Surveyors who map quarries, bridges and building sites need the ground, the façades and the undersides of structures in one point cloud, taken in a morning by one person. For them we want a folding quadcopter that carries a lidar scanner turning beneath it and records the scans. We are a specialist maker of survey instruments and sell through dealers, who train users, change scanners at the counter and stock one charger for 52.8 V packs.

The lidar is a sealed unit that we already buy: 103 mm across, 76 mm high, 0.8 kg, 12 V, three M4 threads on a 72 mm circle, 120 m reach. Some customers will fly a gimbal camera instead. It hangs under the nose from a 52 mm twist-lock socket and needs damping. The aircraft must sense obstacles on all six sides.

We mill, turn, cut and bend sheet, weld and assemble. Suppliers cover moulding, casting, forging, extrusion, composites, printing, springs, rubber and circuit boards.

| Need | Target or limit |
|---|---|
| Output | 400 systems a year |
| Take-off mass | 9 kg at most |
| Payload | 2.7 kg |
| Hover with payload | 15 min, a fifth of the charge left |
| Wind | 10 m/s |
| Scanner head | turns without end, 60 rev/min |
| Case, inside (propellers on, scanner and recorder off) | 800 × 650 × 500 mm |
| Weather | IP45, −10 to 40 °C |
| Hard landing | three times the weight on one skid |
| Changing batteries or scanner | by hand, no tools |
| Cost | €12,000 to build; €300,000 of tooling over the first three years |

# The design

**Lift, and a case to put it in**

At 9 kg each rotor holds up 22 N. A 533 mm propeller sweeps 0.223 m², so the ideal power is √(22³ / (2 × 1.2 × 0.223)) = 141 W. A 457 mm propeller would need 164 W, 17 % more. A 610 mm one no longer fits: the rotor axes on one side stand 601 mm apart. I take 533 mm with 254 mm pitch.

With 0.7 for the propeller, 0.85 for the motor and 60 W for electronics, hover draws about 1 kW. Fifteen minutes with a fifth in reserve needs about 315 Wh. Twelve lithium cells reach 52.8 V when full, and a 3.7 Ah pack of them holds 170 Wh. One is too little, so I carry two in parallel. Two 5.9 Ah packs of 274 Wh would hover for some 22 minutes, but their cells weigh 2 × 1.19 kg × 104 / 274 = 0.9 kg more. Either pack must feed the hover current of 23 A alone.

I hang the motors under the arms. On top, their blades would sweep through the radio and satellite antennas, which want to stand on the pods with a clear sky. The price is blade tips that come within about 185 mm of the ground. Each pod leans 4° about its arm. At 23 N that adds 23 × sin 4° × 0.46 m = 0.7 N m of yaw to a rotor's own 0.61 N m, which helps in gusts.

The arms are bought carbon tubes, 25 × 23 mm. They fold 108° about pins that lean 8° one way at the front and 20° the other way at the rear. Folding lifts the front pods about 40 mm and drops the rear ones about 87 mm, so the two pairs pass each other. With upright pins they would meet.

For the lock I weigh a toggle latch against a threaded sleeve. A latch is quicker, but its play appears at the rotor multiplied by the arm's length. The sleeve screws onto the arm's half of the hinge and wedges on a 7° cone of the body's half, which removes the play and holds itself. The sleeve is moulded nylon, so its grip after weeks of creep in summer heat has yet to be measured. A friction bush of 1 N m keeps an unlocked arm where it is put.

**The rotor drives**

I choose a direct-drive outrunner set, 60 × 12 mm, rated 0.8 N m with a 1.6 N m peak. The loaded rear rotors need about 0.63 N m in hover. That is 8.6 A at 0.0735 N m/A, and the controller's 22 A limit gives the peak. At the peak a rotor pulls about 23.6 × 1.6 / 0.63 = 60 N. The tube then sees 60 × 0.276 = 16.6 N m at the hinge collar, 38 MPa. The turned bell runs on a stainless 8 mm shaft in two 688 bearings, 15 mm apart. The blades swing on bronze bushes, and spinning pulls them straight.

**One stiff middle**

Arms, legs, batteries and scanner all meet in the frame. A die-cast frame would be lighter, but its tool would take a large share of a tooling sum that comes to €250 an aircraft over 1,200 aircraft. I mill the frame from 6061 as a tray with a 1.2 mm deck and 1.5 mm walls, and close it with a screwed 0.8 mm floor. The closed box is what resists twist.

The tooling money goes to covers, battery cases, blades, clamps and lock sleeves, where complex shapes or counts of four and eight repay a mould. The body covers are PC-ABS, with 1.5° of draft on shell and nose, and the pod covers ASA. Most brackets and plates are laser-cut 5052. Three awkward small parts, the air duct among them, are printed in PA12.

The legs are more carbon tube, in milled sockets on 4 mm plates of 7075. Three times the weight on one skid is about 274 N. The strut's top is 117 mm inboard, so it sees 32 N m, or 74 MPa.

**Keeping the lidar's aim**

At 120 m, 0.1° of play moves a point by 0.2 m. That rules out a belt or gears for the head. A frameless 50 × 8 mm torque motor sits straight on a hollow 25 mm spindle, with a 17-bit ring encoder whose step is 6 mm at full reach. If the lidar's mass is 10 mm off the axis, gravity asks 0.8 × 9.81 × 0.01 = 0.08 N m. The motor gives 0.25 N m continuously. Two preloaded 6805 bearings carry the overhang; at 3 g the outer one sees about 240 N. A slip ring lets the head turn without end. The lidar spins on its own motor and bearings.

The head hangs toward the tail and clears the ground by about 100 mm as it turns. The recorder sits on the roof. Both ride on 60° dovetails: they slide 22 mm, a sprung latch catches, and a thumb screw takes up the play. The recorder has its own two 14.4 V packs, so the scanner draws nothing from the flight supply.

A quarter-turn bar across the tail ends locks both flight packs. Its ramped underside draws them home against their seals, and a magnet and switch tell the flight controller that it is shut.

**Rain, heat and wires**

Twelve sealed cameras and six infrared rangers, all bought, look out on the six sides. Foam and silicone close the covers. The 15 W vision computer still needs air, so a duct brings the fan outside air from two roof inlets, and the air leaves through meshed belly slots. At an estimated 1.2 l/s, 25 W warms it by 17 to 18 K.

Each arm has one harness and an antenna lead inside the tube. A clamp in the frame and a gland in the pod take the pull, and a loop between them feeds the fold. The harness plugs into the power board from below, behind its own 30 A fuse. One 6 mm cable joins recorder and head down the side. The nose bracket holds the camera socket on four silicone balls; how well they damp it must be tried with a camera on.

**Building and mending**

The electronics rack goes onto the frame first, then the body shell. The arms follow and are plugged in from below before the floor and belly close. The gimbal bracket, fan, duct, nose and roof come next, then legs, mounts, scanner and recorder, and last propellers and packs. A dealer can change blades, batteries, scanner and recorder. The hinge forks are bonded into the frame, so a broken arm is workshop work.

**Against the brief**

The mass that remains over the limit holds up the release, and so does the gap in the rotors' stop, described at the end.

- Output: to be tested in the shop; the processes suit 400 a year.
- Take-off mass: missed. The parts add up to an estimated 9.3 kg. The milled walls are already thin; the rest would take thin castings, which the tooling sum argues against and the model doesn't have. Whether castings save the last 0.3 kg is still to be worked out. If so, would the buyer pay for their tools, or take 9.3 kg?
- Payload: missed within that limit. Head, recorder and mounts make up the 2.7 kg, but at 9 kg only 2.4 kg is left for them.
- Hover: to be tested. At 9.3 kg it draws about 1.06 kW, and 0.8 × 340 = 272 Wh lasts 15 minutes, with next to nothing to spare. The power must be measured at that weight before the cells are ordered; the cases have room for longer ones, at a price in mass. Each pack must also be shown to feed the 23 A alone, and its half of the 76 A peak.
- Wind: to be tested. Full thrust is more than twice the weight, and the rear motors hover at 0.63 N m against a rated 0.8 N m, which leaves a fifth for gusts that last.
- Scanner head: to be tested. The drive is set for 60 rev/min.
- Case: to be tested. I estimate 700 × 580 mm folded, and the height is 433 mm. The folded blades have no holders, so the case must steady them.
- IP45 and temperature: to be tested. The computer should run about 30 K above the air, and the packs have warming foils for cold starts.
- Hard landing: to be tested. The legs have no damper, and the leg plate is the piece to watch.
- Changes by hand: met for flight packs, recorder packs and scanner. The first have the quarter-turn bar, the second half-turn latches, the third its latch, thumb screw and push-pull plugs; none needs a tool.
- Dealers' charger: missed. It suits the 52.8 V flight packs, but not the recorder's 14.4 V ones. Either the recorder gets a circuit that charges them from 52.8 V, which isn't in the model yet, or dealers stock a second charger. The buyer has still to say which.
- Obstacles on six sides: to be tested. Two cameras and a ranger face each way; what arms, legs and scanner hide from them must be mapped.
- Cost: not costed. The milled frame, bought tubes and motor sets, and moulds kept to covers and repeated parts serve it, but quotes for build and tools must still be summed against €12,000 and €300,000.

There is no wired stop button on the aircraft. A stick command stops the rotors. If the flight controller hangs, that fails, so a guarded button on the pilot's remote opens both packs' switches by a line from the radio to the power board. Neither that line nor the radio's supply runs through the controller. In the air the button drops the aircraft, hence its guard; on the ground the pilot tries it before the day's first flight. A hung controller and a lost radio link together would still leave the rotors without a stop. That stays open: before release the radio must be made to ground the line itself when it hears neither remote nor controller, which the model doesn't have yet.

design.py (build123d, millimetres) builds the pieces and their assembly, and ends with product, the parts list, where each made piece names the folder of its shop programs. Its other words: bodies: what moves as one, the first standing still; joins: how the copies of a body hold; joints: a tree, each at 0 in the pose drawn; stops: copies that meet at the end of a range; followers: pushed along until they touch; springs: their two ends; cables: drawn only; order: each copy with the way it comes from, and how far; show: about six seconds of the product at work; yearly: how many are made in a year; spec: the ratings, loads, sizes and flows of such a product; drives: what moves each axis; tools: tool points with their payload; balances: it walks, flies, swims or balances. Part 1 of 5:

FILE: design.py
"""Folding survey quadcopter with a turning lidar head under its belly and a recorder on its roof. The nose points to -x."""

import math
from bisect import bisect

from build123d import *


# ---- Layout
ARM_Z, DECK_Z, HEAD_Z = 275, 291, 171
FRONT_MOTOR, REAR_MOTOR = (-296, 363), (302, 303)
FRONT_HEADING, REAR_HEADING = 120, 54
FRONT_ARM, REAR_ARM = 293, 256  # hinge to rotor axis
FRONT_LIFT, REAR_LIFT = 8, -20  # lean of the hinge pins: the front arms fold over the rear ones
CANT, FOLD = 4, 108
TUBE_D, TUBE_BORE, SKID_D, SKID_BORE = 25, 23, 18, 16
SKID_Y, SKID_Z, SKID_L, LEG_LEAN = 190, 12, 324, 26
GLUE_GAP, PRESS, SEAT_PLAY, BOND_PLAY = 0.1, 0.02, 0.01, 0.03  # on a diameter; bearings are pressed on their shafts only, and slide into their seats
CORD, GLAND_DEPTH, GLAND_W = 1.5, 1.2, 2  # O-rings are squeezed by a fifth
GASKET_T, GASKET_GAP = 0.5, 0.4
CLEAR = {2: 2.4, 2.2: 2.6, 2.5: 2.9, 2.9: 3.4, 3: 3.4, 4: 4.5}
PILOT = {2.2: 1.8, 2.9: 2.4}
COVE_R, PACK_COVE_R = 0.8, 0.5  # where the walls of a moulded cover, and of a battery's case, meet floor or roof inside


def gland(radius, floor, start):
    """The corners of an O-ring's groove in a turned profile."""
    return [(radius, start), (floor, start), (floor, start + GLAND_W), (radius, start + GLAND_W)]


# ---- Arm hinge: x outward from the joint face, y toward the fold. Knuckle and thread
HINGE_D, PIN_Y, PIN_D, PIN_L, BUSH_D = 35, 8.5, 5, 24, 7
EAR_R, EAR_W, EAR_FILLET, EAR_POCKET = 5.5, 8, 2.6, (7.6, 0.3)
WAY_D, WAY_Y, LINER_BORE = 10, -4.5, 7.6  # a nylon liner with rounded mouths runs right through each half
STUB_X, ROOT_D, ROOT_L, ROOT_BORE, NECK_D = 39, 25, 24, 22, 28
LOCK_PITCH, LOCK_X, RELIEF_W = 1.5, 8, 3.15  # M35 x 1.5 on the tongue, from LOCK_X outward
COLLAR_X, SPIGOT_L, SPIGOT_BORE = 17, 35, 20.5
TUBE_PIN, TUBE_PIN_X = (2.5, 6), (44, 36)  # clocks each tube on its tongue and so sets the rotor's cant: front arms, rear arms
PASSAGE_X, PASSAGE_D, ROOT_SCREW_X, ROOT_SCREW_SEAT = -75, 21, (-46, -56), 3.1  # screws: front arms, rear arms
SLEEVE_D, SLEEVE_X, SLEEVE_FLUTES, SLEEVE_TRAVEL = 41, (-20, 21.5), 12, 36
SKIRT_R, NOSE_FLOOR_X = HINGE_D / 2 + 0.05, COLLAR_X + 1  # the sleeve's nose stays clear of the collar, so its skirt tightens on the fork's cone
CONE_X, CONE_R = -10, 18.7  # the cone rises from here to this radius at the sleeve's mouth; at 7 degrees it locks itself
HINGE_WEB, NECK_ROOM = 10, (12.8, -36)  # from the joint face to the floor of each half's bore; radius and start of the fork's undercut
FORK = [(NECK_ROOM[0], -HINGE_WEB), NECK_ROOM, (ROOT_BORE / 2, NECK_ROOM[1]), (ROOT_BORE / 2, -STUB_X - ROOT_L, 0.3), (ROOT_D / 2 - 0.03, -STUB_X - ROOT_L, 0.6), (ROOT_D / 2 - 0.03, -STUB_X),
        (NECK_D / 2, -STUB_X, 0.3), (NECK_D / 2, SLEEVE_X[0] - 2), (CONE_R, SLEEVE_X[0]), (HINGE_D / 2, CONE_X), (HINGE_D / 2, EAR_R + 0.5), (0, EAR_R + 0.5), (0, -HINGE_WEB)]
TONGUE = [(0, -EAR_R - 0.5), (HINGE_D / 2, -EAR_R - 0.5), (HINGE_D / 2, COLLAR_X, 1), (TUBE_BORE / 2 - 0.08, COLLAR_X), (TUBE_BORE / 2 - 0.08, COLLAR_X + SPIGOT_L, 0.4),
          (SPIGOT_BORE / 2, COLLAR_X + SPIGOT_L, 0.3), (SPIGOT_BORE / 2, HINGE_WEB), (0, HINGE_WEB)]
SLEEVE_BORE = [(CONE_R, SLEEVE_X[0]), (SKIRT_R, CONE_X + (SLEEVE_X[0] - CONE_X) * (SKIRT_R - HINGE_D / 2) / (CONE_R - HINGE_D / 2)), (SKIRT_R, LOCK_X), (HINGE_D / 2, LOCK_X), (HINGE_D / 2, NOSE_FLOOR_X - RELIEF_W),
               (SKIRT_R + 0.05, NOSE_FLOOR_X - RELIEF_W), (SKIRT_R + 0.05, NOSE_FLOOR_X), (TUBE_D / 2 + 0.2, NOSE_FLOOR_X), (TUBE_D / 2 + 0.2, SLEEVE_X[1])]

# ---- Pod: origin where the rotor axis meets the arm's, x outward
CLAMP_L, CLAMP_R, CLAMP_GAP, CLAMP_BOSS_R, CLAMP_SEAT = 38, 15.5, 0.5, 4.3, 8
CLAMP_SCREWS = [(x, y) for x in (-30, -18) for y in (-17, 17)]
CLAMP_PEG = (-24, 4)  # x, diameter: keys the pod to the tube
POD_FLOOR, POD_FOOT, POD_HALF, FOOT_HALF = -27, 4, 12.6, 13.1
BULKHEAD, BULKHEAD_LIP = (4, 11.6, 14.8), (-2, 13)  # thickness, half width, top; its lip reaches under the cover's front wall: to x, underside
OPENING_TOP, POD_SQUEEZE = 16, 0.28  # the cover stands on a seal that straddles the bulkhead
CABLE_GLAND, GLAND_HOLES = (10, 5, 13, 15), [(-0.5, -0.5), (2, 2)]  # thread, its length, across flats, height; where it grips harness and antenna lead
KEEL_POCKET = (-11, 1, 9.5, -17.5)  # from x, to x, half width, roof
KEEL = [(-34.5, -10, 0), (-34.5, -CLAMP_R, 0), (-27, -CLAMP_R, 3.2), (-18.5, POD_FLOOR, 0), (0, POD_FLOOR, 0), (0, -10, 0)]
MOTOR_SCREWS = [(x, y) for x in (-15, 15) for y in (-6, 6)]
LEAD_HOLE, PLATE_HOLE, COVER_SCREW = (23.5, 7), 6, (9, -25)
ESC_X, ESC_Z, ESC_SIZE, ESC_SCREWS_Z = 9, 4.5, (22, 48), (11, -15.5)
LINK_CAN, LINK_AT, LINK_PINS, LINK_Z = (10, 16), (18.3, 7.1, 7.5), 2.5, 6  # two capacitors lie before the controller, on bent legs
ESC_PAD, ESC_PAD_Z = (20, 7, 6), -9  # its spacers squeeze the thermal pad by a sixth
POD_WALL, LENS_W, LENS_Z, ARM_LAMP = 1.5, 11, (-20, 16), (10, 32, 2)  # the lamp lies behind its smoked lens
ANTENNA_ROWS = [(POD_FLOOR, -2.5, 31, 14.7), (18, -1.7, 30.2, 14.2), (32, 5, 28.8, 13.4), (90.5, 8, 25.5, 11)]  # z, inner x, outer x, half width
POD_ROWS = [(POD_FLOOR, -2.5, 31, 14.7), (18, -1.7, 30.2, 14.2), (29, -1.5, 30, 14)]
RADOME_X, RADOME_Z, RADOME_H, RADOME_D = 19, 30.5, 38.5, (53, 45)
GROUND_SCREWS = [(RADOME_X, -7), (RADOME_X, 7)]
GROUND_D, GROUND_T = RADOME_D[0] - 2 * POD_WALL - 0.4, 1.5

# ---- Rotor motor: 60 x 12 outrunner, 24 slots and 28 poles, inside
MOTOR_D, STATOR_D, STATOR_BORE, STATOR_Z, SLOTS, POLES, MAGNET_D = 68, 60, 20, (-49.5, -37.5), 24, 28, 65
MAGNET_Z = (STATOR_Z[0] - 0.5, STATOR_Z[1] + 0.5)
SMALL_BEARING, MOTOR_BEARINGS_Z = (8, 16, 5), (-36, -51)  # 688
MOTOR_SPRING = (12.8, 15.6, 0.2, 0.9)  # this wave washer preloads the bearings while their retaining compound sets: bore, outside, sheet, height
SEAT_R, SPRING_FLOOR, BASE_T = (SMALL_BEARING[1] + BOND_PLAY) / 2, MOTOR_BEARINGS_Z[0] - MOTOR_SPRING[3], 2
BASE = [(SEAT_R, POD_FLOOR, 0.4), (MOTOR_D / 2, POD_FLOOR, 1), (MOTOR_D / 2, -36, 0.3), (12, -36), (12, STATOR_Z[1]), (STATOR_BORE / 2 - 0.02, STATOR_Z[1]), (STATOR_BORE / 2 - 0.02, -51, 0.5),
        (SEAT_R, -51, 0.4), (SEAT_R, -46), (7, -46), (7, SPRING_FLOOR), (SEAT_R, SPRING_FLOOR)]
BELL_FLOOR, HUB_Z = -53.5, -60.5
BELL = [(4, BELL_FLOOR, 0.3), (31.5, BELL_FLOOR), (31.5, MAGNET_Z[0]), (MAGNET_D / 2 + 0.03, MAGNET_Z[0]), (MAGNET_D / 2 + 0.03, -36.6, 0.3), (MOTOR_D / 2 - 0.2, -36.6), (MOTOR_D / 2 - 0.2, -51.5, 0.5), (33, -51.5), (33, -55.5, 0.8),
        (13, -55.5), (13, HUB_Z, 0.4), (4, HUB_Z, 0.3)]
SHAFT_TOP, SHAFT_TAP = -31.1, 9
SHAFT = [(0, SHAFT_TOP), (4.003, SHAFT_TOP, 0.4), (4.003, BELL_FLOOR), (4.015, BELL_FLOOR - 0.2), (4.015, HUB_Z), (4.98, HUB_Z), (4.98, HUB_Z - 2.5, 0.5), (0, HUB_Z - 2.5)]
BELL_VENTS, HUB_SCREWS = (22, 16, 6), [(0, -9), (0, 9)]

# ---- Propeller, 21 x 10 inch
PIVOT_R, POST_D, HUB_T, POST_SHOULDER, ROOT_T, ROOT_R, KEEPER_T = 24, 6, 4, (12, 4.5), 5.6, 9.5, 2
WASHER_T, SHIM_T, BLADE_SPRING = 1, 0.5, (6.2, 12, 0.15, 0.6)  # over the root; under it; wave washer: bore, outside, sheet, height
BLADE_SWING, BLADE_FOLD = (146, 131), 85  # forward and back to the hub; where a blade is stowed
BLADE_Z = HUB_Z - HUB_T - POST_SHOULDER[1] - WASHER_T - ROOT_T / 2
KEEPER_Z = BLADE_Z - ROOT_T / 2 - SHIM_T - BLADE_SPRING[3]
BLADE_LAND = 0.9  # blunt edges that the melt can fill
# The blade's mass lies a little over its pivot, so that its pull offsets the thrust's bending at the neck.
BLADE = [(29, 15, 7.5, 0.1, 2, 5.4), (38, 21, 10, 1, 7, 5.4), (52, 36, 13, 5.8, 24, 4.7), (68, 54, 17, 9.8, 28, 3.5), (85, 57, 18, 11, 26, 3.3), (120, 49, 17, 10, 19, 3), (160, 40, 14.5, 8.5, 14.5, 2.6),
         (200, 31, 11, 6, 11.5, 2.1), (232, 24, 7, 3, 10, 1.7), (252, 16, 0.5, 2, 9, 1.4), (266, 7, -8, 2, 9, 1.2)]  # radius, chord, leading edge y and z, pitch angle, thickness
PROP_ANGLES = (-26, 215, 216, -41)

# ---- Body: origin on the deck; plans are one side's corners (x, y, radius) from nose to tail
FRAME_H, DECK_T, STUB_W, STUB_H, SIDE_Y, NOSE_X, TAIL_X = 35, 1.2, 30, 31.5, 65, -127, 123
HULL = [(NOSE_X, 38, 6), (-101, SIDE_Y, 6), (101, SIDE_Y, 6), (TAIL_X, 33, 6)]
FLOOR_T, FRAME_WALL, RIB_T, ROOM_R = 0.8, 1.5, 1.2, 3.2  # a screwed floor closes the frame to a box
FRAME_FOOT, ROOM_X, ROOM_Y = FLOOR_T - FRAME_H, (NOSE_X + FRAME_WALL, TAIL_X - FRAME_WALL), SIDE_Y - FRAME_WALL
RIB_X, RIB_BOSS, RIB_NOTCH = 19.5, (3, 50), (30, -10)  # two ribs join the legs' screws; a boss's half width and inner y; the cable notch's half width and roof
RAIL_X_POSTS, RAIL_Y = (-52, 62), 36
RAIL_POSTS = [(x, y) for x in RAIL_X_POSTS for y in (-RAIL_Y, RAIL_Y)]
FLOOR_SCREWS = [(x, s * y) for x, y in ((-98.5, 59.5), (-RIB_X, 53), (RIB_X, 53), (96.5, 59.5)) for s in (-1, 1)]
FLOOR_HOLES, FLOOR_HOLE_D = [(-42, 0), (0, -36), (0, 0), (0, 36), (42, 0), (75, 0), (104, 0)], 24
NOSE_BLOCK = (-110.7, 11.5, -14.5)  # to x, half width, underside: takes the front stay's screws
FRAME_SEAMS, SEAM, STUB_SCREWS = (-33, 33), (1.6, 0.4), [(-44, -10), (-44, 10)]  # x of the seams, their width and depth; screws on each arm's stub
BELLY_SCREWS, STAY_SCREWS = [(86, -40), (86, 40)], [(-114, -7), (-114, 7)]
STAY_NOSE_SCREWS = [(-8, -11), (8, -11)]  # y, z
SHELL_SCREWS, RACK_SCREWS, PILLAR_SCREWS = [(-81, -49), (-81, 49), (-5, 0), (85, 0)], [(-79, -22), (-79, 22)], [(110, -4.5), (110, 4.5)]
PILLAR_PAD = (100, 12, 4)  # from x, half width, thickness of the deck under the lock pillar
DECK_WINDOWS = [((-54.5, 0), 15, 58), ((-97.5, 0), 15, 56)]  # cables, air
GUIDE_X, GUIDE_Y, GUIDE_H, GUIDE_FLARE = (-36, 116), (12, 14.8, 17.7, 20.5), 3.3, (10, 2)  # battery guides; their mouths flare: length, each side
PACK_STOP, STOP_SPUR = (3.4, 13.5, 21, 7.4), (-45, 3.6, 5)  # each pack's stop: thickness, from y, to y, height; the spur that backs it under the deck: from x, half width, depth
KEEPER_X, KEEPER_HALF, HARNESS_Z, HARNESS_GRIP = (-57, -38, -28), 28.5, -20.5, 0.4  # fingers under the arms' plugs, then the clamp, which squeezes each harness by this
KEEPER_SCREWS, KEEPER_POST, COAX_Y = [(-33, -13.7), (-33, 13.7)], (6.4, -14), (25.5, 2)  # diameter and end of the frame's posts; grooves for the front and rear antennas' leads
WALL, BODY_DRAFT, LEDGE_Z, SHELL_H, NOSE_SPLIT = 2, 1.5, 98, 120, -92
NOSE_PLAN = [(NOSE_X, 30, 6), (-96, 57.5, 6)]
TOWER_PLAN = [*NOSE_PLAN, (-74, 59.2, 12), (-43, 46.5, 4), (-43, 11, 2), (102, 11, 3)]
BAND_PLAN = [*NOSE_PLAN, (-74, 59.2, 12), (103, 59.2, 5), (119.5, 41, 5)]
SENSOR_Z, SIDE_CAMERA_X, REAR_CAMERA_Y, FLAT_CAMERA = 109.5, 61, 28, (102, 30)
CAMERA_D, RANGER_D, RANGER_PITCH, LAMP_D, CAMERA_FLAT = 11, 9, 12.4, 16, 0.8  # the flat sets each camera's roll
SENSOR_BAR, BAR_PROUD = (72, 36, 101, 118.5), 0.8  # raised round the side and rear sensors: half lengths, from z, to z
BELLY_CAMERA, BELLY_LAMP = (-78, 24), (-78, -44)  # ahead of the scanner, where they see the ground
ROOF_VENT, MESH_T = [(-122, 2, 1), (-99, 2, 1), (-99, 19, 1), (-122, 12, 1)], 0.3  # one of the two air inlets
BELLY_VENTS, VENT_Y, VENT_W, BELLY_DRAINS = ((-98, -93, -88), (94, 99, 104)), (4, 34), 2.6, [(x, y) for x in (-108, 111) for y in (-22, 22)]  # x of each outlet slot, in two banks
FOAM_T, FOAM_GAP, DECK_GASKET_W = 1.5, 1, 3  # foam under shell and nose, and between them; their bosses stop them at a third of squeeze
SHELL_GATE, GATE_RELIEF = (28, 0), 7  # the sprue's stub under the spine, and the hole in the deck that clears it
NOSE_GATE = (-121, 6, 2.5)  # a pad inside the nose's foot takes the gate, clear of all gaskets: to x, half width, height
NOSE_LAP = (54.4, 55.6, -89.5)  # the nose's tongue behind that seam: from y, to y, to x
DUCT_WALL, DUCT_HALF, DUCT_X, DUCT_SEAL = 1.2, 22, (-125, -95), (2, 1.4, 2.5)  # the air duct's mouth under the roof; its seal: thickness, squeezed, width
ROOF_MESH = (27, 41)  # lies flush in the roof's underside, its rim under that seal
STEREO, PILOT_EYE, NOSE_RANGER, NOSE_SCREW = (-126, 46, 96), (-139, 8, 97), (-18, 97), (-126, 33.5, 35)
CHEEK_SCREW, CHEEK_Y, CHEEK_RECESS, CHEEK_TAB = (-86, 95), 60.2, 5.5, (53.6, 57.8)  # the nose cover's tabs lie on two pads in the shell
CHEEK_FAIRING = (-91.5, -68, 5, 57.5)  # round that screw: from x, to x, radius, y of its axis at the deck
BEACON_X, LAMP_X, BUTTON_X, BUTTON_HOLE = 17, 59, 79, 12.2  # power button
ROOF_H, ROOF_T, ROOF_BEVEL, ROOF_PAD, PLATE_PAD = 4, 1.8, 4, 0.8, 3
ROOF_SCREWS, PLATE_SCREWS, MAST_SCREWS = [(100, -47), (100, 47)], [(x, y) for x in (-30, 31) for y in (-52, 52)], [(-110, -30), (-110, 30)]
SEAL_T, SEAL_GAP = 1.5, 1.2  # the roof stops on its bosses and squeezes the gasket by a fifth
BELLY_H, BELLY_T = 7, 1.6
PLUG_Y, PLUG_Z, PLUG_LAND_X, PLUG_SEAL = 26, 49, -41, (18, 36, 3)  # each battery squeezes its foam seal by a third
CONTROL_AT, CONTROL_SIZE, CONTROL_HOLES = (10, 0, 103), (70, 50), [(x, y) for x in (-30, 30) for y in (-20, 20)]
RANGER_SOCKETS, LAMP_SOCKETS = [(-21, -21), (-11, -21), (-11, 21), (21, 21), (21, -21), (-21, 21)], [(31, -6), (31, 0), (-23, -6)]
LINK_SOCKETS, BUTTON_SOCKET, LOCK_SOCKET = [(-31, 12), (5, 21), (5, -21)], (23, -11), (23, 10)  # links: vision computer, radio, satellite receiver
RACK_X, RACK_T, RACK_HALF = -67, 3, 37  # rack, computer and power board
COMPUTER_Z, COMPUTER_HOLES, FAN_HOLES = 52, [(y, z) for y in (-24, 24) for z in (-16, 16)], [(y, z) for y in (-16, 16) for z in (-16, 16)]
POWER_Z, POWER_SIZE, POWER_HOLES, BOARD_T, PORT_OUTLET = 50, (72, 80), [(y, z) for y in (-31, 31) for z in (-35, 35)], 1.6, 18
PROP_D, BOARD_PROPS = 5, [(s * PLUG_Y + y, PLUG_Z - POWER_Z) for s in (-1, 1) for y in (-6.3, 6.3)]  # they lead the friction of the batteries' contacts into the rack
RADIO, RADIO_Z = (44, 20, 8), 16.5  # it lies on the rack, in the cooling air
ARM_SOCKET, ARM_SOCKETS_Y, ARM_SOCKET_Z, ARM_PLUG_L = (13, 6, 15), (6.85, 20.5), 8, 13  # on the power board's lower edge, plugged from below through the deck
PILLAR_X, PILLAR_H, LOCK_Z, LOCK_BAR = (105, 116), 61, 47, (50, 16, 4.6)
LOCK_HUB_D, LOCK_BACK, LOCK_RAMP = 26, 0.2, (19, 26.3, 1.8)  # the bar's underside is a cone that draws the packs home: from radius, to radius, rise
LOCK_STOP, LOCK_TURN = (7.5, 45), 90  # the stop pin's radius and angle
LOCK_DETENT, DIMPLE_D, PLUNGER = (10.5, 270), 2.6, (5, 12, 3, 0.9)  # radius and angle of the ball plunger; its thread, length, ball and stroke
LOCK_SENSE, LOCK_MAGNET, LOCK_SWITCH = (9.5, 90), (4, 2), (4, 16)  # radius and angle of the magnet that tells the controller that the bar is shut

# ---- Flight battery: origin in the middle of its lid, z outward
PACK_X, PACK_Y, PACK_L, PACK_H, PACK_W, LID_T, PACK_WALL = 42, 15, 162, 91, 58, 2.5, 1.6
PACK_FACE, PACK_BEVEL, PACK_GROOVES = (-58, 69, 37), 6, 9
WELD_RIDGE = (0.8, 0.4)  # foot and height of the lid's energy director, drawn unmelted: the weld lets the case down onto the lid
GAUGE_LIGHTS, GAUGE_Z, GAUGE_BOSS = [(-65, y) for y in (-10.5, -3.5, 3.5, 10.5)], 53.6, 4.6  # the gauge is bonded on a boss round each hole, which seals it, before the case is closed

# ---- Legs: origin where the strut's axis meets the skid's, z up the strut
STRUT = (14, 267)
LEG_PLATE, LEG_PLATE_SCREWS = (46, 33, 4), [(x, z) for x in (-RIB_X, RIB_X) for z in (-6, -29)]
SOCKET_SCREWS = [(-8.5, -27.5), (8.5, -27.5), (0, -17.5)]  # the lower two take the pull of a landing, close to the frame's screws
SOCKET_D, SOCKET_HEEL_Y, STRUT_SCREWS = 31, 60.2, (259, 249)
SOCKET = [(0, 312), (SOCKET_D / 2, 312), (SOCKET_D / 2, STRUT[1], 1), (TUBE_BORE / 2 - 0.05, STRUT[1]), (TUBE_BORE / 2 - 0.05, STRUT[1] - 32, 0.8), (8.4, STRUT[1] - 32, 0.4), (8.4, STRUT[1] - 2), (0, STRUT[1] - 2)]
TEE_L, TEE_H, TEE_WALL, TEE_KEY = 42, 40, 1.8, (3, 5)  # the key enters a notch in the strut and sets the skid fore and aft
FOOT = [(0, 4), (7, 3.6), (11, 2.2), (12, 0.5), (12, -1.5), (11, -2.5), (12, -3.5), (12, -6), (11, -7), (12, -8), (12, -12), (10.6, -20), (SKID_D / 2 - 0.3, -20), (SKID_D / 2 - 0.3, 0), (0, 0)]

# ---- Gimbal bracket
GIMBAL_X, DAMPER_AT, DAMPER_SLOPE, DAMPER_GAP, DAMPER_HOLE = -138, (56, 58, 207), 36, 14, 7
STAY_T, SPIDER_Z, STAY_W, EYE_R, STAY_KNEE = 3, 224, 10, 8, 4
BRACE_T, BRACE_TAB, BRACE_SHARE = 2, 4.5, 0.6  # a strip joins the front stay's arms, this far from knee to eye; screwed on
RING_SCREWS = [(x, y) for x in (-17, 17) for y in (-17, 17)]
RING_FLANGE, RING_BORE, PORT_LEAD = 2, 52, (-103.8, 0)  # the ring holds the camera's twist-lock port, whose lead passes the belly here
RING = [(20, 0, 0.5), (28, 0, 0.5), (28, -7), (27, -7), (27, -9), (28, -9), (28, -21, 1), (RING_BORE / 2, -21, 0.5), (RING_BORE / 2, -RING_FLANGE), (20, -RING_FLANGE)]

# ---- Scanner mounts
RELEASE, RELEASE_FLOOR, DOVETAIL, SHOE_PLAY = (90, 64, 10), 4, (66, 60), 0.1  # dovetail
RELEASE_SCREWS, SHOE_SCREWS = [(x, y) for x in (-39.5, 39.5) for y in (-24, 24)], [(x, y) for x in (-22, 22) for y in (-24, 18)]
STOP_Y, RELEASE_WINDOW, GIB, GIB_SCREW = 28.5, (28, 22), (14, 7), (4, 25, 10)  # a thumb screw takes up the dovetail's play: its y and z; thread, length, head
RELEASE_SLIDE, LIP_GAP, FLANK_GAP = 22, (43.5, -13, 6), (24, -14, 10)  # x, from y, to y: after this short slide the shoe lifts out, clear of the leg
LEAD_IN, SHOE_END = (5.5, 20), STOP_Y - 1.5  # length and angle of the taper on each flank's leading end
LATCH_X, LATCH_Y, LATCH_POCKET, LATCH_TRAVEL = (-20, 2), (-64, -16), 3, 4.6  # the latch slides across under the base
LATCH_PAD = (9.5, 8)  # length and top of the thumb pad, which stands clear of the recorder and of the shoe's slide
LATCH_TOOTH, SHOE_LAND, SHOE_RAMP = (-17.2, -10.5, 9), -13, 10  # from x, to x, top; the shoe's ramp lifts the tooth onto this land, behind which it catches
LATCH_SPRING, LATCH_SPRING_Y = (0.35, 2.8, 16), -27  # wire, outside, fitted length
PLATE_X, PLATE_HALF, PLATE_T, ROOF_RELEASE_X, BELLY_RELEASE_X = (-156, 37), 72, 1.5, -60, 8
RAIL_X, RAIL_HALF, RAIL_FLOOR = (-60, 71), 44, 2

# ---- Scanner head: origin on its axis
HEAD_HALF, HEAD_X, HEAD_COVER_X, HEAD_FLOOR_X, HEAD_SLANT = (45, 47), (-20, 63.5), -48, 57.5, 5.5
HEAD_WALL, HEAD_TOP, COVER_END = 1.5, 3, 1.2
HEAD_RECESS = (31.5, 20, 59)  # in the thick end, behind the cradle: inner radius, top, floor
HEAD_SCREWS = [(y, z) for y in (-41.4, 41.4) for z in (-43.2, 43.2)]
PORT_X, PORTS_Z, MAIN_PORT, BREATHER = -12, (-23, -3, 17), (-35, 5), (-35, -3)
BIG_BEARING, HEAD_BEARINGS_X = (25, 37, 7), (43, 56)  # 6805
BARREL_D, BARREL_X, BARREL_SCREW_R, BACK_SCREW_R, TORQUE_X = 58, (10, 71), 33, 27, 26
FLANGE_X, WAIST_D, WAIST_X, BIG_SEAT_R = HEAD_FLOOR_X - 3, 53, 20, (BIG_BEARING[1] + SEAT_PLAY) / 2
HEAD_SPRING, BARREL_POCKET = (31.5, 36.6, 0.4, 1), (20.7, 26.3, 59)  # wave washer behind the inner bearing; the pocket's radii and floor
HEAD_SPRING_X = HEAD_BEARINGS_X[0] + BIG_BEARING[2]
FLANGE_D, THROAT_D, THROAT_X, BARREL_GLAND, DRIVE_PLATE_T = 74, 43, 45.5, (BARREL_D / 2 - GLAND_DEPTH, HEAD_FLOOR_X + 0.6), 3
BARREL = [(25.03, BARREL_X[0], 0.4), (BARREL_D / 2, BARREL_X[0], 0.4), (BARREL_D / 2, WAIST_X), (WAIST_D / 2, WAIST_X), (WAIST_D / 2, THROAT_X), (THROAT_D / 2, THROAT_X), (THROAT_D / 2, FLANGE_X),
          (FLANGE_D / 2, FLANGE_X, 0.4), (FLANGE_D / 2, HEAD_FLOOR_X, 0.4), (BARREL_D / 2 - 0.03, HEAD_FLOOR_X), *gland(BARREL_D / 2 - 0.03, *BARREL_GLAND), (BARREL_D / 2 - 0.03, BARREL_X[1], 1),
          (BIG_SEAT_R, BARREL_X[1], 0.6), (BIG_SEAT_R, 56), (16.5, 56), (16.5, HEAD_SPRING_X + HEAD_SPRING[3]), (BIG_SEAT_R, HEAD_SPRING_X + HEAD_SPRING[3]),
          (BIG_SEAT_R, 43, 0.5), (23.8, 43), (23.8, TORQUE_X + 8), (25.03, TORQUE_X + 8)]
CRADLE_X, LIDAR_X, LIDAR_D, LIDAR_H, LIDAR_BANDS, CRADLE_HALF, CRADLE_T = (75, 105), 143, 103, 76, (14, 16), 42, 9
SPINDLE_X, SPINDLE_BORE, COUPLING_X, SLIP_ROTOR_D = TORQUE_X - 2.5, 17, 35.5, 8  # its end centres the encoder's hub; a soft ring turns the slip ring's rotor and lets it float
SPINDLE = [(7, SPINDLE_X, 0.3), (12.503, SPINDLE_X, 0.5), (12.503, 63), (14, 63, 0.4), (14, 71.6), (22, 71.6, 0.3), (22, CRADLE_X[0], 0.3), (9.98, CRADLE_X[0]), (9.98, 77, 0.4), (SPINDLE_BORE / 2, 77, 0.6),
           (SPINDLE_BORE / 2, COUPLING_X), (7, COUPLING_X)]
SPACER = [(12.55, TORQUE_X + 8, 0.3), (14.3, TORQUE_X + 8), (14.3, HEAD_BEARINGS_X[0]), (12.55, HEAD_BEARINGS_X[0], 0.3)]
ENCODER_HUB = [(7, 17, 0.3), (13.97, 17, 0.3), (13.97, 20), (15, 20), (15, TORQUE_X, 0.3), (12.51, TORQUE_X, 0.3), (12.51, SPINDLE_X - 0.2), (7, SPINDLE_X - 0.2)]
HUB_SCREW_R, FLANGE_SCREW_R, SLIP_SCREW_R, LIDAR_SCREW_R = 9.8, 17, 9.5, 36
CRADLE_SCREWS, CRADLE_BORE = [(x, y) for x in (81, 99) for y in (-38, 38)], 6.5  # DIN 974 counterbore for M3
CRADLE_R, CAP_SKIN, CAP_RIBS = 5.5, 1, (6, 1.5, 3)  # corners of the plates' pockets; the cap's floor and its ribs: count, width, height
DRIVER_SIZE, DRIVER_HOLES = (56, 56), [(y, z) for y in (-14, 14) for z in (-14, 14)]
IMU, IMU_X, IMU_SCREWS, IMU_PIN, IMU_PINS = (24, 40, 10), 8, [(0, -16), (0, 16)], (2.5, 6), [(-7, -8), (7, 8)]  # the inertial unit is dowelled under the roof of the housing
IMU_SLOT = 3.5  # its second pin stands in a slot that points at the first

# ---- Recorder: origin in the middle of its underside
RECORDER_X, RECORDER_L, RECORDER_HALF, RECORDER_H, END_T = -38.5, 137, 48, 63.5, 4
RECORDER_SECTION = [(RECORDER_HALF, 0, 2), (RECORDER_HALF, 50, 2), (44, RECORDER_H, 2)]
RECORDER_WALL, RECORDER_RIBS, CARRIER_Z = 1.5, sorted({y for _, y in SHOE_SCREWS}), 5.5  # two ribs take the shoe's screws and carry the board
END_POCKET, LIGHTS_X, LIGHTS_Z = (43, 8, 54, 2.8), (13.5, 18.5, 23.5, 28.5, 48), 56  # half width, from z, to z, depth; light pipes show each pack's gauge and status
END_SCREWS = [(y * s, z) for s in (-1, 1) for y, z in ((44, 4), (40.5, 59.3))]
WING, WING_Y = (10.5, 9.5, 50), (-44, -36)
CELL_X, CELL_Y, CELL_WELL, CELL_DEPTH, CELL_LID = 36.5, -2, (56, 66), 34, (35, -42.5, 34.2, 7)  # the lid's half length, from y, to y, top
WELL_SEAL, DOCK_BLADES = (2.5, 2, 1.4), (-9, -3, 3, 9)  # the seal's width, thickness and squeezed thickness; y of the dock's contacts
PACK_LATCH_Y, PACK_LATCH, PACK_SPRING = 39.5, (19, 10, 4.8, 13), (4.3, 9, 0.5, 0.8)  # half length, reach over the lid, radius of the post, top; wave washer
PACK_SWEEP = 20  # the latch's back
CATCH_TOOTH, CATCH_TRAVEL = (10, 1, 3.5), 1.5  # opposite the latch, each pack's own sprung catch hooks under the top wall: half length, reach, height
CARRIER_SIZE, CARRIER_HOLES, RECORDER_PORT, RECORDER_BUTTON = (124, 72), [(x, y) for x in (-54, 54) for y in RECORDER_RIBS], (0, 36), (50, 22)
COMPUTER, COMPUTER_AT, COMPUTER_PAD, DISK = (60, 50, 13), (0, -4), (36, 26, 5), (42, 22, 3)  # the board squeezes the pad by a fifth; the drive is an M.2 2242 card
DATA_PORT = (24, 22)  # the scans are read out here, on the far side
CARRIER_SOCKETS = [(RECORDER_PORT[0], 29), (RECORDER_BUTTON[0] + 2.5, 6), (DATA_PORT[0], 31)]

# ---- Cables
HARNESS_D, COAX_D, PHASE_D, PHASE_Z, PHASE_PITCH, LAMP_LANDS_Z, MAIN_CABLE_D, CLIP_X = 5, 1.2, 2.4, -3.8, 6.8, 26.5, 6, -50
COAX_X = 7  # in each pod the antenna's lead turns off between gland and controller
INERTIAL_SOCKET, READER_SOCKET, SLIP_SOCKET = (-6, 22), (6, 22), (-17, -7.5)  # on the head board


# ---- Shapes that many pieces share
def outline(corners, grow=0.0, plane=Plane.XY):
    """A face through corners (x, y, radius), grown outward."""
    points = [Vector(c[0], c[1]) for c in corners]
    hand = math.copysign(1, sum(a.cross(b).Z for a, b in zip(points, points[1:] + points[:1])))
    bends = []
    for k, (here, corner) in enumerate(zip(points, corners)):
        a, b = (here - points[k - 1]).normalized(), (points[(k + 1) % len(points)] - here).normalized()
        turn = math.atan2(a.cross(b).Z, a.dot(b))
        here += Vector(a.Y + b.Y, -a.X - b.X) * (hand * grow / (1 + a.dot(b)))
        r = max(corner[2] + grow * hand * math.copysign(1, turn), 0.3) if corner[2] else 0
        reach = r * abs(math.tan(turn / 2))
        bends.append((here - a * reach, here + (b - a).normalized() * r * (1 / math.cos(turn / 2) - 1), here + b * reach) if r else (here,))
    edges = []
    for bend, following in zip(bends, bends[1:] + bends[:1]):
        edges += [Edge.make_three_point_arc(*bend)] if len(bend) == 3 else []
        edges += [Edge.make_line(bend[-1], following[0])] if (bend[-1] - following[0]).length > 1e-5 else []
    return plane * Face(Wire(edges))


def both(side):
    """One side's corners and their mirror image in y."""
    return [*side, *((x, -y, r) for x, y, r in reversed(side))]


def across(side):
    """One side's corners and their mirror image in the first coordinate."""
    return [*side, *((-u, v, r) for u, v, r in reversed(side))]


def oblong(x0, x1, y0, y1, r=0):
    return [(x0, y0, r), (x1, y0, r), (x1, y1, r), (x0, y1, r)]


def prism(corners, start, end, plane=Plane.XY):
    return Solid.extrude(outline(corners, 0, plane.offset(start)), plane.z_dir * (end - start))


def drafted(corners, rows, plane=Plane.XY):
    """A ruled loft of one outline through rows (height, growth)."""
    return Solid.make_loft([outline(corners, grow, plane.offset(z)).outer_wire() for z, grow in rows], ruled=True)


def slope(degrees):
    return math.tan(math.radians(degrees))


def ring_of(radius, count, first=0):
    return [(radius * math.cos(a), radius * math.sin(a)) for a in (math.radians(first + 360 * k / count) for k in range(count))]


def chamfered(profile):
    """The points (radius, height) of a turned profile; a third number chamfers that corner."""
    points = []
    for k, (r, h, *size) in enumerate(profile):
        for other in (profile[k - 1], profile[(k + 1) % len(profile)]) if size else ():
            far = math.hypot(other[0] - r, other[1] - h)
            points.append((r + (other[0] - r) * size[0] / far, h + (other[1] - h) * size[0] / far))
        points += [] if size else [(r, h)]
    return points


def turned(profile, plane=Plane.XY):
    """A profile revolved about the plane's normal."""
    return plane * Solid.revolve(Face(Wire.make_polygon([(r, 0, h) for r, h in chamfered(profile)])), 360, Axis.Z)


def pegs(places, d, start, end, plane=Plane.XY, d_end=None):
    """A cylinder or cone at each place (u, v) of the plane, from one height to another."""
    feet = [Plane(plane.from_local_coords((u, v, start)), x_dir=plane.x_dir, z_dir=plane.z_dir * math.copysign(1, end - start)) for u, v in places]
    return [Solid.make_cone(d / 2, d_end / 2, abs(end - start), foot) if d_end else Solid.make_cylinder(d / 2, abs(end - start), foot) for foot in feet]


def holes(places, d, start, end, plane=Plane.XY, d_end=None):
    add(pegs(places, d, start, end, plane, d_end), mode=Mode.SUBTRACT)


def keyed(places, d, start, end, plane=Plane.XY):
    """Pegs with the flat of a camera's barrel."""
    return [peg & prism(oblong(u - d, u + d / 2 - CAMERA_FLAT, v - d, v + d), start, end, plane) for peg, (u, v) in zip(pegs(places, d, start, end, plane), places)]


def eyes(sensors, start, end, plane=Plane.XY):
    """What makes the holes for sensors (place, diameter); the cameras' have a flat."""
    return [(keyed if d == CAMERA_D else pegs)([place], d + GLUE_GAP, start, end, plane)[0] for place, d in sensors]


def belly_vents(start, end):
    return [prism(oblong(x - VENT_W / 2, x + VENT_W / 2, s * VENT_Y[0], s * VENT_Y[1], 1.2), start, end) for bank in BELLY_VENTS for x in bank for s in (-1, 1)]


def countersinks(places, screw, top, way, plane=Plane.XY):
    """Seats for ISO 10642 heads in the face at top; way: -1 or 1, into the piece."""
    holes(places, 2.24 * screw + 0.1, top, top + way * (2.24 * screw + 0.1 - CLEAR[screw]) / 2, plane, CLEAR[screw])


def coved(room, *levels, r=COVE_R):
    """A room whose edges at these heights, counted from its lowest, are rounded."""
    flat = ShapeList(edge for edge in room.edges() if edge.bounding_box().size.Z < 0.001).group_by(Axis.Z)
    return room.fillet(r, [edge for level in levels for edge in flat[level]])


def bonded(*solids):
    return solids[0].fuse(*solids[1:]).clean()


ALONG_X = Plane.YZ  # places are (y, z), heights x
SIDE = Plane.XZ  # places are (x, z), heights -y
CENTRE = [(0, 0)]


# ---- Where the assemblies stand
def facing(origin, normal, x_dir=None):
    return Location(Plane(origin, x_dir=x_dir, z_dir=normal))


DECK, ROOF = Pos(0, 0, DECK_Z), Pos(0, 0, DECK_Z + SHELL_H + SEAL_GAP)
ARM_NAMES = ("front left", "front right", "rear left", "rear right")
ARM_HANDS = (1, -1, -1, 1)  # 1: the arm folds anticlockwise and its rotor turns clockwise
ARM_LENGTHS = (FRONT_ARM, FRONT_ARM, REAR_ARM, REAR_ARM)
ARMS = [Pos(x, s * y, ARM_Z) * Rot(0, 0, s * heading) for (x, y), heading in ((FRONT_MOTOR, FRONT_HEADING), (REAR_MOTOR, REAR_HEADING)) for s in (-1, 1)]
ROLLS = [lift if hand > 0 else 180 - lift for lift, hand in zip((FRONT_LIFT, FRONT_LIFT, REAR_LIFT, REAR_LIFT), ARM_HANDS)]
JOINTS = [arm * Pos(-length, 0, 0) for arm, length in zip(ARMS, ARM_LENGTHS)]
HINGES = [joint * Rot(roll, 0, 0) for joint, roll in zip(JOINTS, ROLLS)]
PODS = [arm * Rot(-hand * CANT, 0, 0) for arm, hand in zip(ARMS, ARM_HANDS)]
PROPS = [pod * Rot(0, 0, angle - s * heading) for pod, angle, s, heading in zip(PODS, PROP_ANGLES, (-1, 1, -1, 1), (FRONT_HEADING, FRONT_HEADING, REAR_HEADING, REAR_HEADING))]
PIVOTS = [prop * Rot(0, 0, turn) * Pos(PIVOT_R, 0, BLADE_Z) for prop in PROPS for turn in (0, 180)]
SIDES = [Rot(0, 0, 0), Rot(0, 0, 180)]
LEG = Pos(0, -SKID_Y, SKID_Z) * Rot(-LEG_LEAN, 0, 0)
LEGS = [side * LEG for side in SIDES]
PACKS = [facing((PACK_X, s * PACK_Y, DECK_Z + PLUG_Z), (0, s, 0), (1, 0, 0)) for s in (-1, 1)]
HEAD = Pos(0, 0, HEAD_Z)
SHOE_TOP = RELEASE[2] + 0.3
PLATE_Z = DECK_Z + SHELL_H + SEAL_GAP + ROOF_H + PLATE_PAD
RAIL_Z = HEAD_Z + HEAD_HALF[1] + SHOE_TOP
RELEASES = [Pos(ROOF_RELEASE_X, 0, PLATE_Z + PLATE_T), Pos(BELLY_RELEASE_X, 0, RAIL_Z) * Rot(180, 0, 0)]
RECORDER = Pos(RECORDER_X, 0, PLATE_Z + PLATE_T + SHOE_TOP)
DAMPERS = [Plane((GIMBAL_X + sx * DAMPER_AT[0], sy * DAMPER_AT[1], DAMPER_AT[2]), x_dir=(-sy, sx, 0), z_dir=(sx * slope(DAMPER_SLOPE), sy * slope(DAMPER_SLOPE), math.sqrt(2))) for sx in (-1, 1) for sy in (-1, 1)]


# ---- Arms
def knuckle(way):
    """The plan of a hinge half: its ear round the pin, the open stop and the bevel that stops the fold. way: -1 the fork, 1 the tongue."""
    far = 30
    with BuildSketch() as plan:
        add(outline([(0, -far, 0), (0, PIN_Y, 0), (way * (far - PIN_Y) * slope(FOLD / 2), far, 0), (way * 70, far, 0), (way * 70, -far, 0)]))
        with Locations((0, PIN_Y)):
            Circle(EAR_R)
        fillet([v for v in plan.vertices() if abs(math.hypot(v.X, v.Y - PIN_Y) - EAR_R) < 1e-4 and (abs(v.X) < 1e-4 or way * v.X > 0 and v.Y > PIN_Y + 1)], EAR_FILLET)
    return Solid.extrude(Pos(0, 0, -far) * plan.face(), (0, 0, 2 * far))


ROOT_SCREWS = [Plane((ROOT_SCREW_X[k // 2], 0, 0), x_dir=(1, 0, 0), z_dir=(0, -math.sin(math.radians(roll)), -math.cos(math.radians(roll)))) for k, roll in enumerate(ROLLS)]


def make_hinge_fork():
    with BuildPart() as fork:
        add(turned(FORK, ALONG_X))
        add(knuckle(-1), mode=Mode.INTERSECT)
        add(prism(oblong(EAR_POCKET[1] - 3, 25, -EAR_W / 2 - 0.1, EAR_W / 2 + 0.1, 3), -EAR_POCKET[0], 10, ALONG_X), mode=Mode.SUBTRACT)
        holes([(WAY_Y, 0)], WAY_D, -HINGE_WEB, 0, ALONG_X)
        holes([(0, PIN_Y)], PIN_D - PRESS, -20, 20)
        for screw in ROOT_SCREWS:  # the root screw's tip enters one of these and clocks the fork, whichever corner it is fitted to
            holes(CENTRE, ROOT_SCREW_SEAT, ROOT_BORE / 2 - 1, ROOT_D / 2, screw)
    return fork.part


def make_hinge_tongue():
    with BuildPart() as tongue:
        add(turned(TONGUE, ALONG_X))
        add(knuckle(1), mode=Mode.INTERSECT)
        for s in (-1, 1):
            add(prism([(EAR_POCKET[1] - 2.6, s * EAR_W / 2, 2.6), (25, s * EAR_W / 2, 0), (25, s * 25, 0), (EAR_POCKET[1] - 2.6, s * 25, 0)], -10, EAR_POCKET[0], ALONG_X), mode=Mode.SUBTRACT)
        holes([(WAY_Y, 0)], WAY_D, -EAR_R, HINGE_WEB, ALONG_X)
        holes([(0, PIN_Y)], BUSH_D, -20, 20)
        for k, (hinge, pod) in enumerate(zip(HINGES, PODS)):  # one hole for each corner of the aircraft; the tube covers the other three
            holes([(TUBE_PIN_X[k // 2] - ARM_LENGTHS[k], 0)], TUBE_PIN[0] + GLUE_GAP / 2, -TUBE_D / 2, 1 - SPIGOT_BORE / 2, Plane(hinge.inverse() * pod))
    return tongue.part


def sleeve_skin():
    """The fluted outside, which tapers toward its nose."""
    x0, x1 = SLEEVE_X
    grip = turned([(0, x0), (SLEEVE_D / 2, x0, 0.6), (SLEEVE_D / 2 - 0.5, x1 - 5.5), (SLEEVE_D / 2 - 4, x1), (0, x1)], ALONG_X)
    flutes = [Rot(360 * k / SLEEVE_FLUTES, 0, 0) * pegs([(SLEEVE_D / 2 + 3.5, 0)], 8.6, x0 + 9, x1, ALONG_X, 10.2)[0] for k in range(SLEEVE_FLUTES)]
    return grip.cut(*flutes)


def make_lock_sleeve():
    with BuildPart() as sleeve:
        add(sleeve_skin())
        add(turned([(0, SLEEVE_X[0]), *SLEEVE_BORE, (0, SLEEVE_X[1])], ALONG_X), mode=Mode.SUBTRACT)
    return sleeve.part


def make_saddle():
    (thick, side, top), (x0, x1, half, roof) = BULKHEAD, KEEL_POCKET
    lug_y = CLAMP_SCREWS[1][1] + CLAMP_BOSS_R
    with BuildPart() as saddle:
        add(prism(both([(KEEL[0][0], lug_y, 4), (-27.5, lug_y, 3), (-24, lug_y - 2.2, 3.2), (-20.5, lug_y, 3), (-15, lug_y, 4), (-11.5, CLAMP_R, 3.2), (0, CLAMP_R, 0)]), KEEL[0][1], -CLAMP_GAP))
        add(pegs(CENTRE, 2 * CLAMP_R, -CLAMP_L, KEEL[0][0], ALONG_X)[0] & prism(oblong(-50, 0, -20, 20), -20, -CLAMP_GAP))
        add(prism(KEEL, -POD_HALF, POD_HALF, SIDE))
        add(prism(both([(0, FOOT_HALF, 0), (28.5, FOOT_HALF, 6)]), POD_FLOOR, POD_FLOOR + POD_FOOT))
        add([prism(oblong(0, thick, -side, side), POD_FLOOR, top), prism(oblong(BULKHEAD_LIP[0], 0, -side, side), BULKHEAD_LIP[1], top)])
        add(prism(oblong(x0, x1, -half, half, 5.2), POD_FLOOR, roof), mode=Mode.SUBTRACT)
        holes(CENTRE, TUBE_D, -CLAMP_L, 0, ALONG_X)
        holes(CENTRE, CABLE_GLAND[0], 0, thick, ALONG_X)
        holes([(0, z) for z in ESC_SCREWS_Z], 2, thick, -3, ALONG_X)
        holes(CLAMP_SCREWS, 3, 0, KEEL[0][1])
        holes(MOTOR_SCREWS, CLEAR[3], POD_FLOOR, POD_FLOOR + POD_FOOT)
        holes(MOTOR_SCREWS[:2], 6, POD_FLOOR + POD_FOOT, 0)
        holes([(LEAD_HOLE[0], 0)], LEAD_HOLE[1], POD_FLOOR, POD_FLOOR + POD_FOOT)
        for s in (-1, 1):
            holes([COVER_SCREW], 2, s * FOOT_HALF, s * (FOOT_HALF - 6), SIDE)
    return saddle.part

def make_pod_seal():
    """Its legs taper as the cover does. It is drawn free, a fifth larger than its room."""
    (thick, side, top), (low, high) = BULKHEAD, POD_ROWS[:2]
    reach = lambda z: low[3] + (high[3] - low[3]) * (z - low[0]) / (high[0] - low[0]) - POD_WALL + POD_SQUEEZE
    foot, crown = POD_FLOOR + POD_FOOT, OPENING_TOP + POD_SQUEEZE
    with BuildPart() as seal:
        add(prism(across([(reach(foot), foot, 0), (reach(crown), crown, 0.5)]), 0, thick, ALONG_X))
        add(prism(across([(reach(BULKHEAD_LIP[1]), BULKHEAD_LIP[1], 0), (reach(crown), crown, 0.5)]), BULKHEAD_LIP[0], 0, ALONG_X))
        add(prism(oblong(-side, side, POD_FLOOR, top), BULKHEAD_LIP[0], thick, ALONG_X), mode=Mode.SUBTRACT)
    return seal.part


def make_pod_clamp():
    with BuildPart() as clamp:
        add(pegs(CENTRE, 2 * CLAMP_R, -CLAMP_L, -3, ALONG_X))
        add(drafted(oblong(-CLAMP_L, -3, -20, 20), [(CLAMP_GAP, 0), (17, -0.4)]), mode=Mode.INTERSECT)
        add(pegs(CLAMP_SCREWS, 2 * CLAMP_BOSS_R + 0.2, CLAMP_GAP, 12, d_end=2 * CLAMP_BOSS_R - 0.2))
        holes(CENTRE, TUBE_D, -CLAMP_L - 1, 0, ALONG_X)
        add(pegs([(CLAMP_PEG[0], 0)], CLAMP_PEG[1], TUBE_D / 2 + 0.5, TUBE_BORE / 2 - 0.5))
        holes(CLAMP_SCREWS, CLEAR[3] + 0.2, CLAMP_GAP, CLAMP_SEAT, d_end=CLEAR[3])
        holes(CLAMP_SCREWS, 5.9, CLAMP_SEAT, 17, d_end=6.2)
    return clamp.part


def pod_skin(rows, inset=0.0):
    """A pod's tower, or the room that lies so far inside it."""
    z, *top = rows[-1]
    levels = [(*row, -inset) for row in rows] + ([(z + POD_WALL - inset, *top, -POD_WALL)] if inset < POD_WALL else [])
    return Solid.make_loft([outline(both([(x0, half, 2.6), (x1, half, 8)]), grow, Plane.XY.offset(z)).outer_wire() for z, x0, x1, half, grow in levels], ruled=True)


def pod_opening(start=-5):
    """Where the saddle comes out of a cover."""
    return drafted(oblong(start, 0.8, -20, 20), [(POD_FLOOR, 0), (OPENING_TOP, -0.7)])


def pod_shell(rows, drilled):
    with BuildPart() as shell:
        add(pod_skin(rows))
        add(coved(pod_skin(rows, POD_WALL), -1), mode=Mode.SUBTRACT)
        add(pod_opening(), mode=Mode.SUBTRACT)
        add(prism(oblong(-LENS_W / 2, LENS_W / 2, *LENS_Z, 2), 25, 35, ALONG_X), mode=Mode.SUBTRACT)
        if drilled:
            holes([COVER_SCREW], CLEAR[2], -20, 20, SIDE)
    return shell.part


def make_antenna_cover(drilled=True):
    with BuildPart() as cover:
        add(pod_shell(ANTENNA_ROWS, drilled))
    return cover.part


def make_pod_cover(drilled=True):
    with BuildPart() as cover:
        add(pod_shell(POD_ROWS, drilled))
        add(pegs(GROUND_SCREWS, 4.4, RADOME_Z - POD_WALL, RADOME_Z - 5, d_end=4.2))
        holes(GROUND_SCREWS, PILOT[2.2], RADOME_Z, RADOME_Z - 5)
        holes([(RADOME_X, 0)], PLATE_HOLE, RADOME_Z, RADOME_Z - POD_WALL)
    return cover.part


def make_lamp_lens():
    """Fills the window from outside; its rim lies on the cover."""
    with BuildPart() as lens:
        add(drafted(oblong(-LENS_W / 2, LENS_W / 2, *LENS_Z, 2), [(0, 1), (1, 0.92)]))
        add(prism(oblong(-LENS_W / 2 + 0.1, LENS_W / 2 - 0.1, LENS_Z[0] + 0.1, LENS_Z[1] - 0.1, 2), -POD_WALL, 0))
    return lens.part


def make_ground_plane():
    with BuildPart() as plane:
        add(pegs(CENTRE, GROUND_D, 0, GROUND_T))
        holes(CENTRE, PLATE_HOLE, 0, GROUND_T)
        holes([(0, y) for _, y in GROUND_SCREWS], CLEAR[2.2], 0, GROUND_T)
    return plane.part


def radome_skin(inset=0.0):
    low, high = (d / 2 - inset for d in RADOME_D)
    seat = [(low - 0.05, -2), (low - 0.1, 2)]
    return Solid.revolve(outline([(0, -2, 0), *((r, h, 0) for r, h in seat), (high, RADOME_H - inset, 2 - inset), (0, RADOME_H - inset, 0)], 0, SIDE), 360, Axis.Z)


def make_radome():
    with BuildPart() as radome:
        add(radome_skin())
        add(radome_skin(POD_WALL), mode=Mode.SUBTRACT)
    return radome.part


# ---- Rotor motors and propellers
def make_motor_base():
    with BuildPart() as base:
        add(turned(BASE))
        add(turned([(12, -36), (MOTOR_D / 2 - 1.2, -36), (MOTOR_D / 2 - 1.2, POD_FLOOR - BASE_T), (12, POD_FLOOR - BASE_T)]), mode=Mode.SUBTRACT)
        with BuildSketch(Plane.XY.offset(POD_FLOOR - BASE_T)):
            Circle(11.9)
            for angle in (math.degrees(math.atan2(y, x)) for x, y in MOTOR_SCREWS[:2]):
                SlotCenterToCenter(2 * math.hypot(*MOTOR_SCREWS[0]), 6.4, rotation=angle)
            offset(amount=3.2)
            offset(amount=-3.2)
            Circle(11, mode=Mode.SUBTRACT)
        extrude(amount=BASE_T - 6)
        with BuildSketch(Plane.XY.offset(POD_FLOOR)):
            for middle in (50, 110, 180, 250, 310):
                with BuildLine(mode=Mode.PRIVATE) as vent:
                    CenterArc((0, 0), 27.5, middle - 16, 32)
                SlotArc(vent.line.edge(), 7)
        extrude(amount=-3, mode=Mode.SUBTRACT)
        holes(MOTOR_SCREWS, 3, POD_FLOOR, POD_FLOOR - 6)
        holes([(LEAD_HOLE[0], 0)], LEAD_HOLE[1], POD_FLOOR, POD_FLOOR - 3)
    return base.part


def make_motor_bell():
    radius, d, count = BELL_VENTS
    with BuildPart() as bell:
        add(turned(BELL))
        holes(ring_of(radius, count), d, BELL_FLOOR, HUB_Z)
        holes(HUB_SCREWS, 3, BELL_FLOOR, HUB_Z)
    return bell.part


def make_motor_shaft():
    with BuildPart() as shaft:
        add(turned(SHAFT))
        holes(CENTRE, 4, SHAFT_TOP, SHAFT_TOP - SHAFT_TAP)
    return shaft.part


def hub_plan(waist):
    """Two eyes at the blade pivots, joined to a middle of that half width."""
    with BuildSketch() as plan:
        SlotCenterToCenter(2 * PIVOT_R, 2 * min(waist, 7))
        with GridLocations(2 * PIVOT_R, 0, 2, 1):
            Circle(7)
        if waist > 7:
            Circle(waist)
        fillet([v for v in plan.vertices() if 1 < abs(v.Y) and abs(v.X) < PIVOT_R - 1], 6)
    return plan.face()


def make_propeller_hub():
    with BuildPart() as hub:
        extrude(Pos(0, 0, HUB_Z) * hub_plan(13), HUB_T, dir=(0, 0, -1))
        add(pegs(ring_of(PIVOT_R, 2), POST_SHOULDER[0], HUB_Z - HUB_T, HUB_Z - HUB_T - POST_SHOULDER[1]))
        add(pegs(ring_of(PIVOT_R, 2), POST_D, HUB_Z - HUB_T, KEEPER_Z))
        holes(CENTRE, 10, HUB_Z, KEEPER_Z)
        holes(HUB_SCREWS, CLEAR[3], HUB_Z, KEEPER_Z)
        holes(ring_of(PIVOT_R, 2), 3, KEEPER_Z, KEEPER_Z + 9)
    return hub.part


def make_blade_keeper():
    with BuildPart() as keeper:
        extrude(hub_plan(5), KEEPER_T, dir=(0, 0, 1))
        holes(ring_of(PIVOT_R, 2), CLEAR[3], 0, KEEPER_T)
    return keeper.part


def blade_row(radius):
    """The table's row at any radius, on a smooth curve that never overshoots."""
    k = min(max(bisect([row[0] for row in BLADE], radius) - 1, 0), len(BLADE) - 2)
    rates = [[(v - u) / (b[0] - a[0]) for u, v in zip(a, b)] for a, b in zip(BLADE, BLADE[1:])]
    slopes = [rates[0], *([2 * p * q / (p + q) if p * q > 0 else 0 for p, q in zip(a, b)] for a, b in zip(rates, rates[1:])), rates[-1]]
    h = BLADE[k + 1][0] - BLADE[k][0]
    t = (radius - BLADE[k][0]) / h
    return [(1 + 2 * t) * (1 - t) ** 2 * a + t * (1 - t) ** 2 * h * p + t * t * (3 - 2 * t) * b + t * t * (t - 1) * h * q for a, b, p, q in zip(BLADE[k], BLADE[k + 1], slopes[k], slopes[k + 1])]


def airfoil(radius, side):
    """Points from leading to trailing edge: side 1 the upper face, -1 the lower, 0 the camber line."""
    _, chord, lead_y, lead_z, pitch, thick = blade_row(radius)
    run, drop = chord * math.cos(math.radians(pitch)), chord * math.sin(math.radians(pitch))
    swell = ((0, 0), (0.06, 0.55), (0.16, 0.88), (0.32, 1), (0.55, 0.82), (0.78, 0.45), (1, 0))
    return [Vector(radius - PIVOT_R, lead_y - run * u, lead_z - drop * u + 0.3 * drop * u * (1 - u) + side * (BLADE_LAND + (thick - BLADE_LAND) * full) / 2) for u, full in swell]


def blade_stations(count=35):
    return [BLADE[0][0] + (BLADE[-1][0] - BLADE[0][0]) * k / (count - 1) for k in range(count)]


def make_blade_ccw():
    sections = []
    for radius in blade_stations():
        upper, lower = airfoil(radius, 1), airfoil(radius, -1)
        knots = list(range(len(upper)))
        sections.append(Wire([Edge.make_spline(upper, parameters=knots), Edge.make_line(upper[-1], lower[-1]), Edge.make_spline(lower[::-1], parameters=knots), Edge.make_line(lower[0], upper[0])]))
    with BuildPart() as blade:
        add(Solid.make_loft(sections))
        add(turned([(0, -ROOT_T / 2), (ROOT_R, -ROOT_T / 2, 0.5), (ROOT_R, ROOT_T / 2, 0.5), (0, ROOT_T / 2)]))
        holes(CENTRE, POST_D + 2, -ROOT_T, ROOT_T)
    return blade.part


def make_blade_cw():
    with BuildPart() as blade:
        add(mirror(make_blade_ccw(), Plane.XZ, mode=Mode.PRIVATE))
    return blade.part


# ---- Body
def on_deck(place):
    return Plane(DECK.inverse() * place)


def stub_corners(joint, side_y, end_x):
    """Where an arm's square stub leaves the hull: on the side, its two outer corners, on the end."""
    plane = on_deck(joint)
    outer, inner = sorted((plane.from_local_coords((-STUB_X, s * STUB_W / 2, 0)) for s in (-1, 1)), key=lambda p: -p.Y)
    at_side, at_end = outer + plane.x_dir * ((side_y - outer.Y) / plane.x_dir.Y), inner + plane.x_dir * ((end_x - inner.X) / plane.x_dir.X)
    return [(at_side.X, at_side.Y, 6), (outer.X, outer.Y, 2), (inner.X, inner.Y, 2), (at_end.X, at_end.Y, 6)]


def rib_side(x, way):
    """A bay's corners from the side wall, round the boss, to the rib; way: the side of the rib that the bay is on."""
    half, y = RIB_BOSS
    return [(x + way * half, ROOM_Y, ROOM_R), (x + way * half, y, 3), (x + way * RIB_T / 2, y - 5, ROOM_R)]


def post_web(x):
    """A bay's corners round a post of the belly rail and its web to the side wall."""
    side = [(RIB_T / 2, ROOM_Y, ROOM_R), (RIB_T / 2, RAIL_Y + 10, 9.5), (6.6, RAIL_Y - 4.4, 4.3)]
    return [*((x - u, y, r) for u, y, r in side), *((x + u, y, r) for u, y, r in reversed(side))]


FRAME_BAYS = [[(ROOM_X[0], 37.4, ROOM_R), (-107.2, 56.4, ROOM_R), (-95.4, 56.4, 3), (-93, ROOM_Y, ROOM_R), *post_web(RAIL_X_POSTS[0]), *rib_side(-RIB_X, -1)],
              [*reversed(rib_side(-RIB_X, 1)), *rib_side(RIB_X, -1)],
              [*reversed(rib_side(RIB_X, 1)), *post_web(RAIL_X_POSTS[1]), (85.5, ROOM_Y, ROOM_R), (115.3, 41.6, ROOM_R), (ROOM_X[1], 32.5, ROOM_R)]]


def guide_face(y, way):
    """The corners along a battery guide's working face, which flares toward the tail."""
    (x0, x1), (length, flare_by) = GUIDE_X, GUIDE_FLARE
    return [(x0, y, 0), (x1 - length, y, 0), (x1, y + way * flare_by, 0)]


def on_side(s, corners):
    return [(x, s * y, r) for x, y, r in corners]


def stop_plan():
    """A pack meets this on the deck and again under the shell's ledge, while its plug is 1.4 mm short of the socket's floor."""
    thick, y0, y1, _ = PACK_STOP
    return oblong(PACK_X - PACK_L / 2 - thick, PACK_X - PACK_L / 2, y0, y1, 0.8)
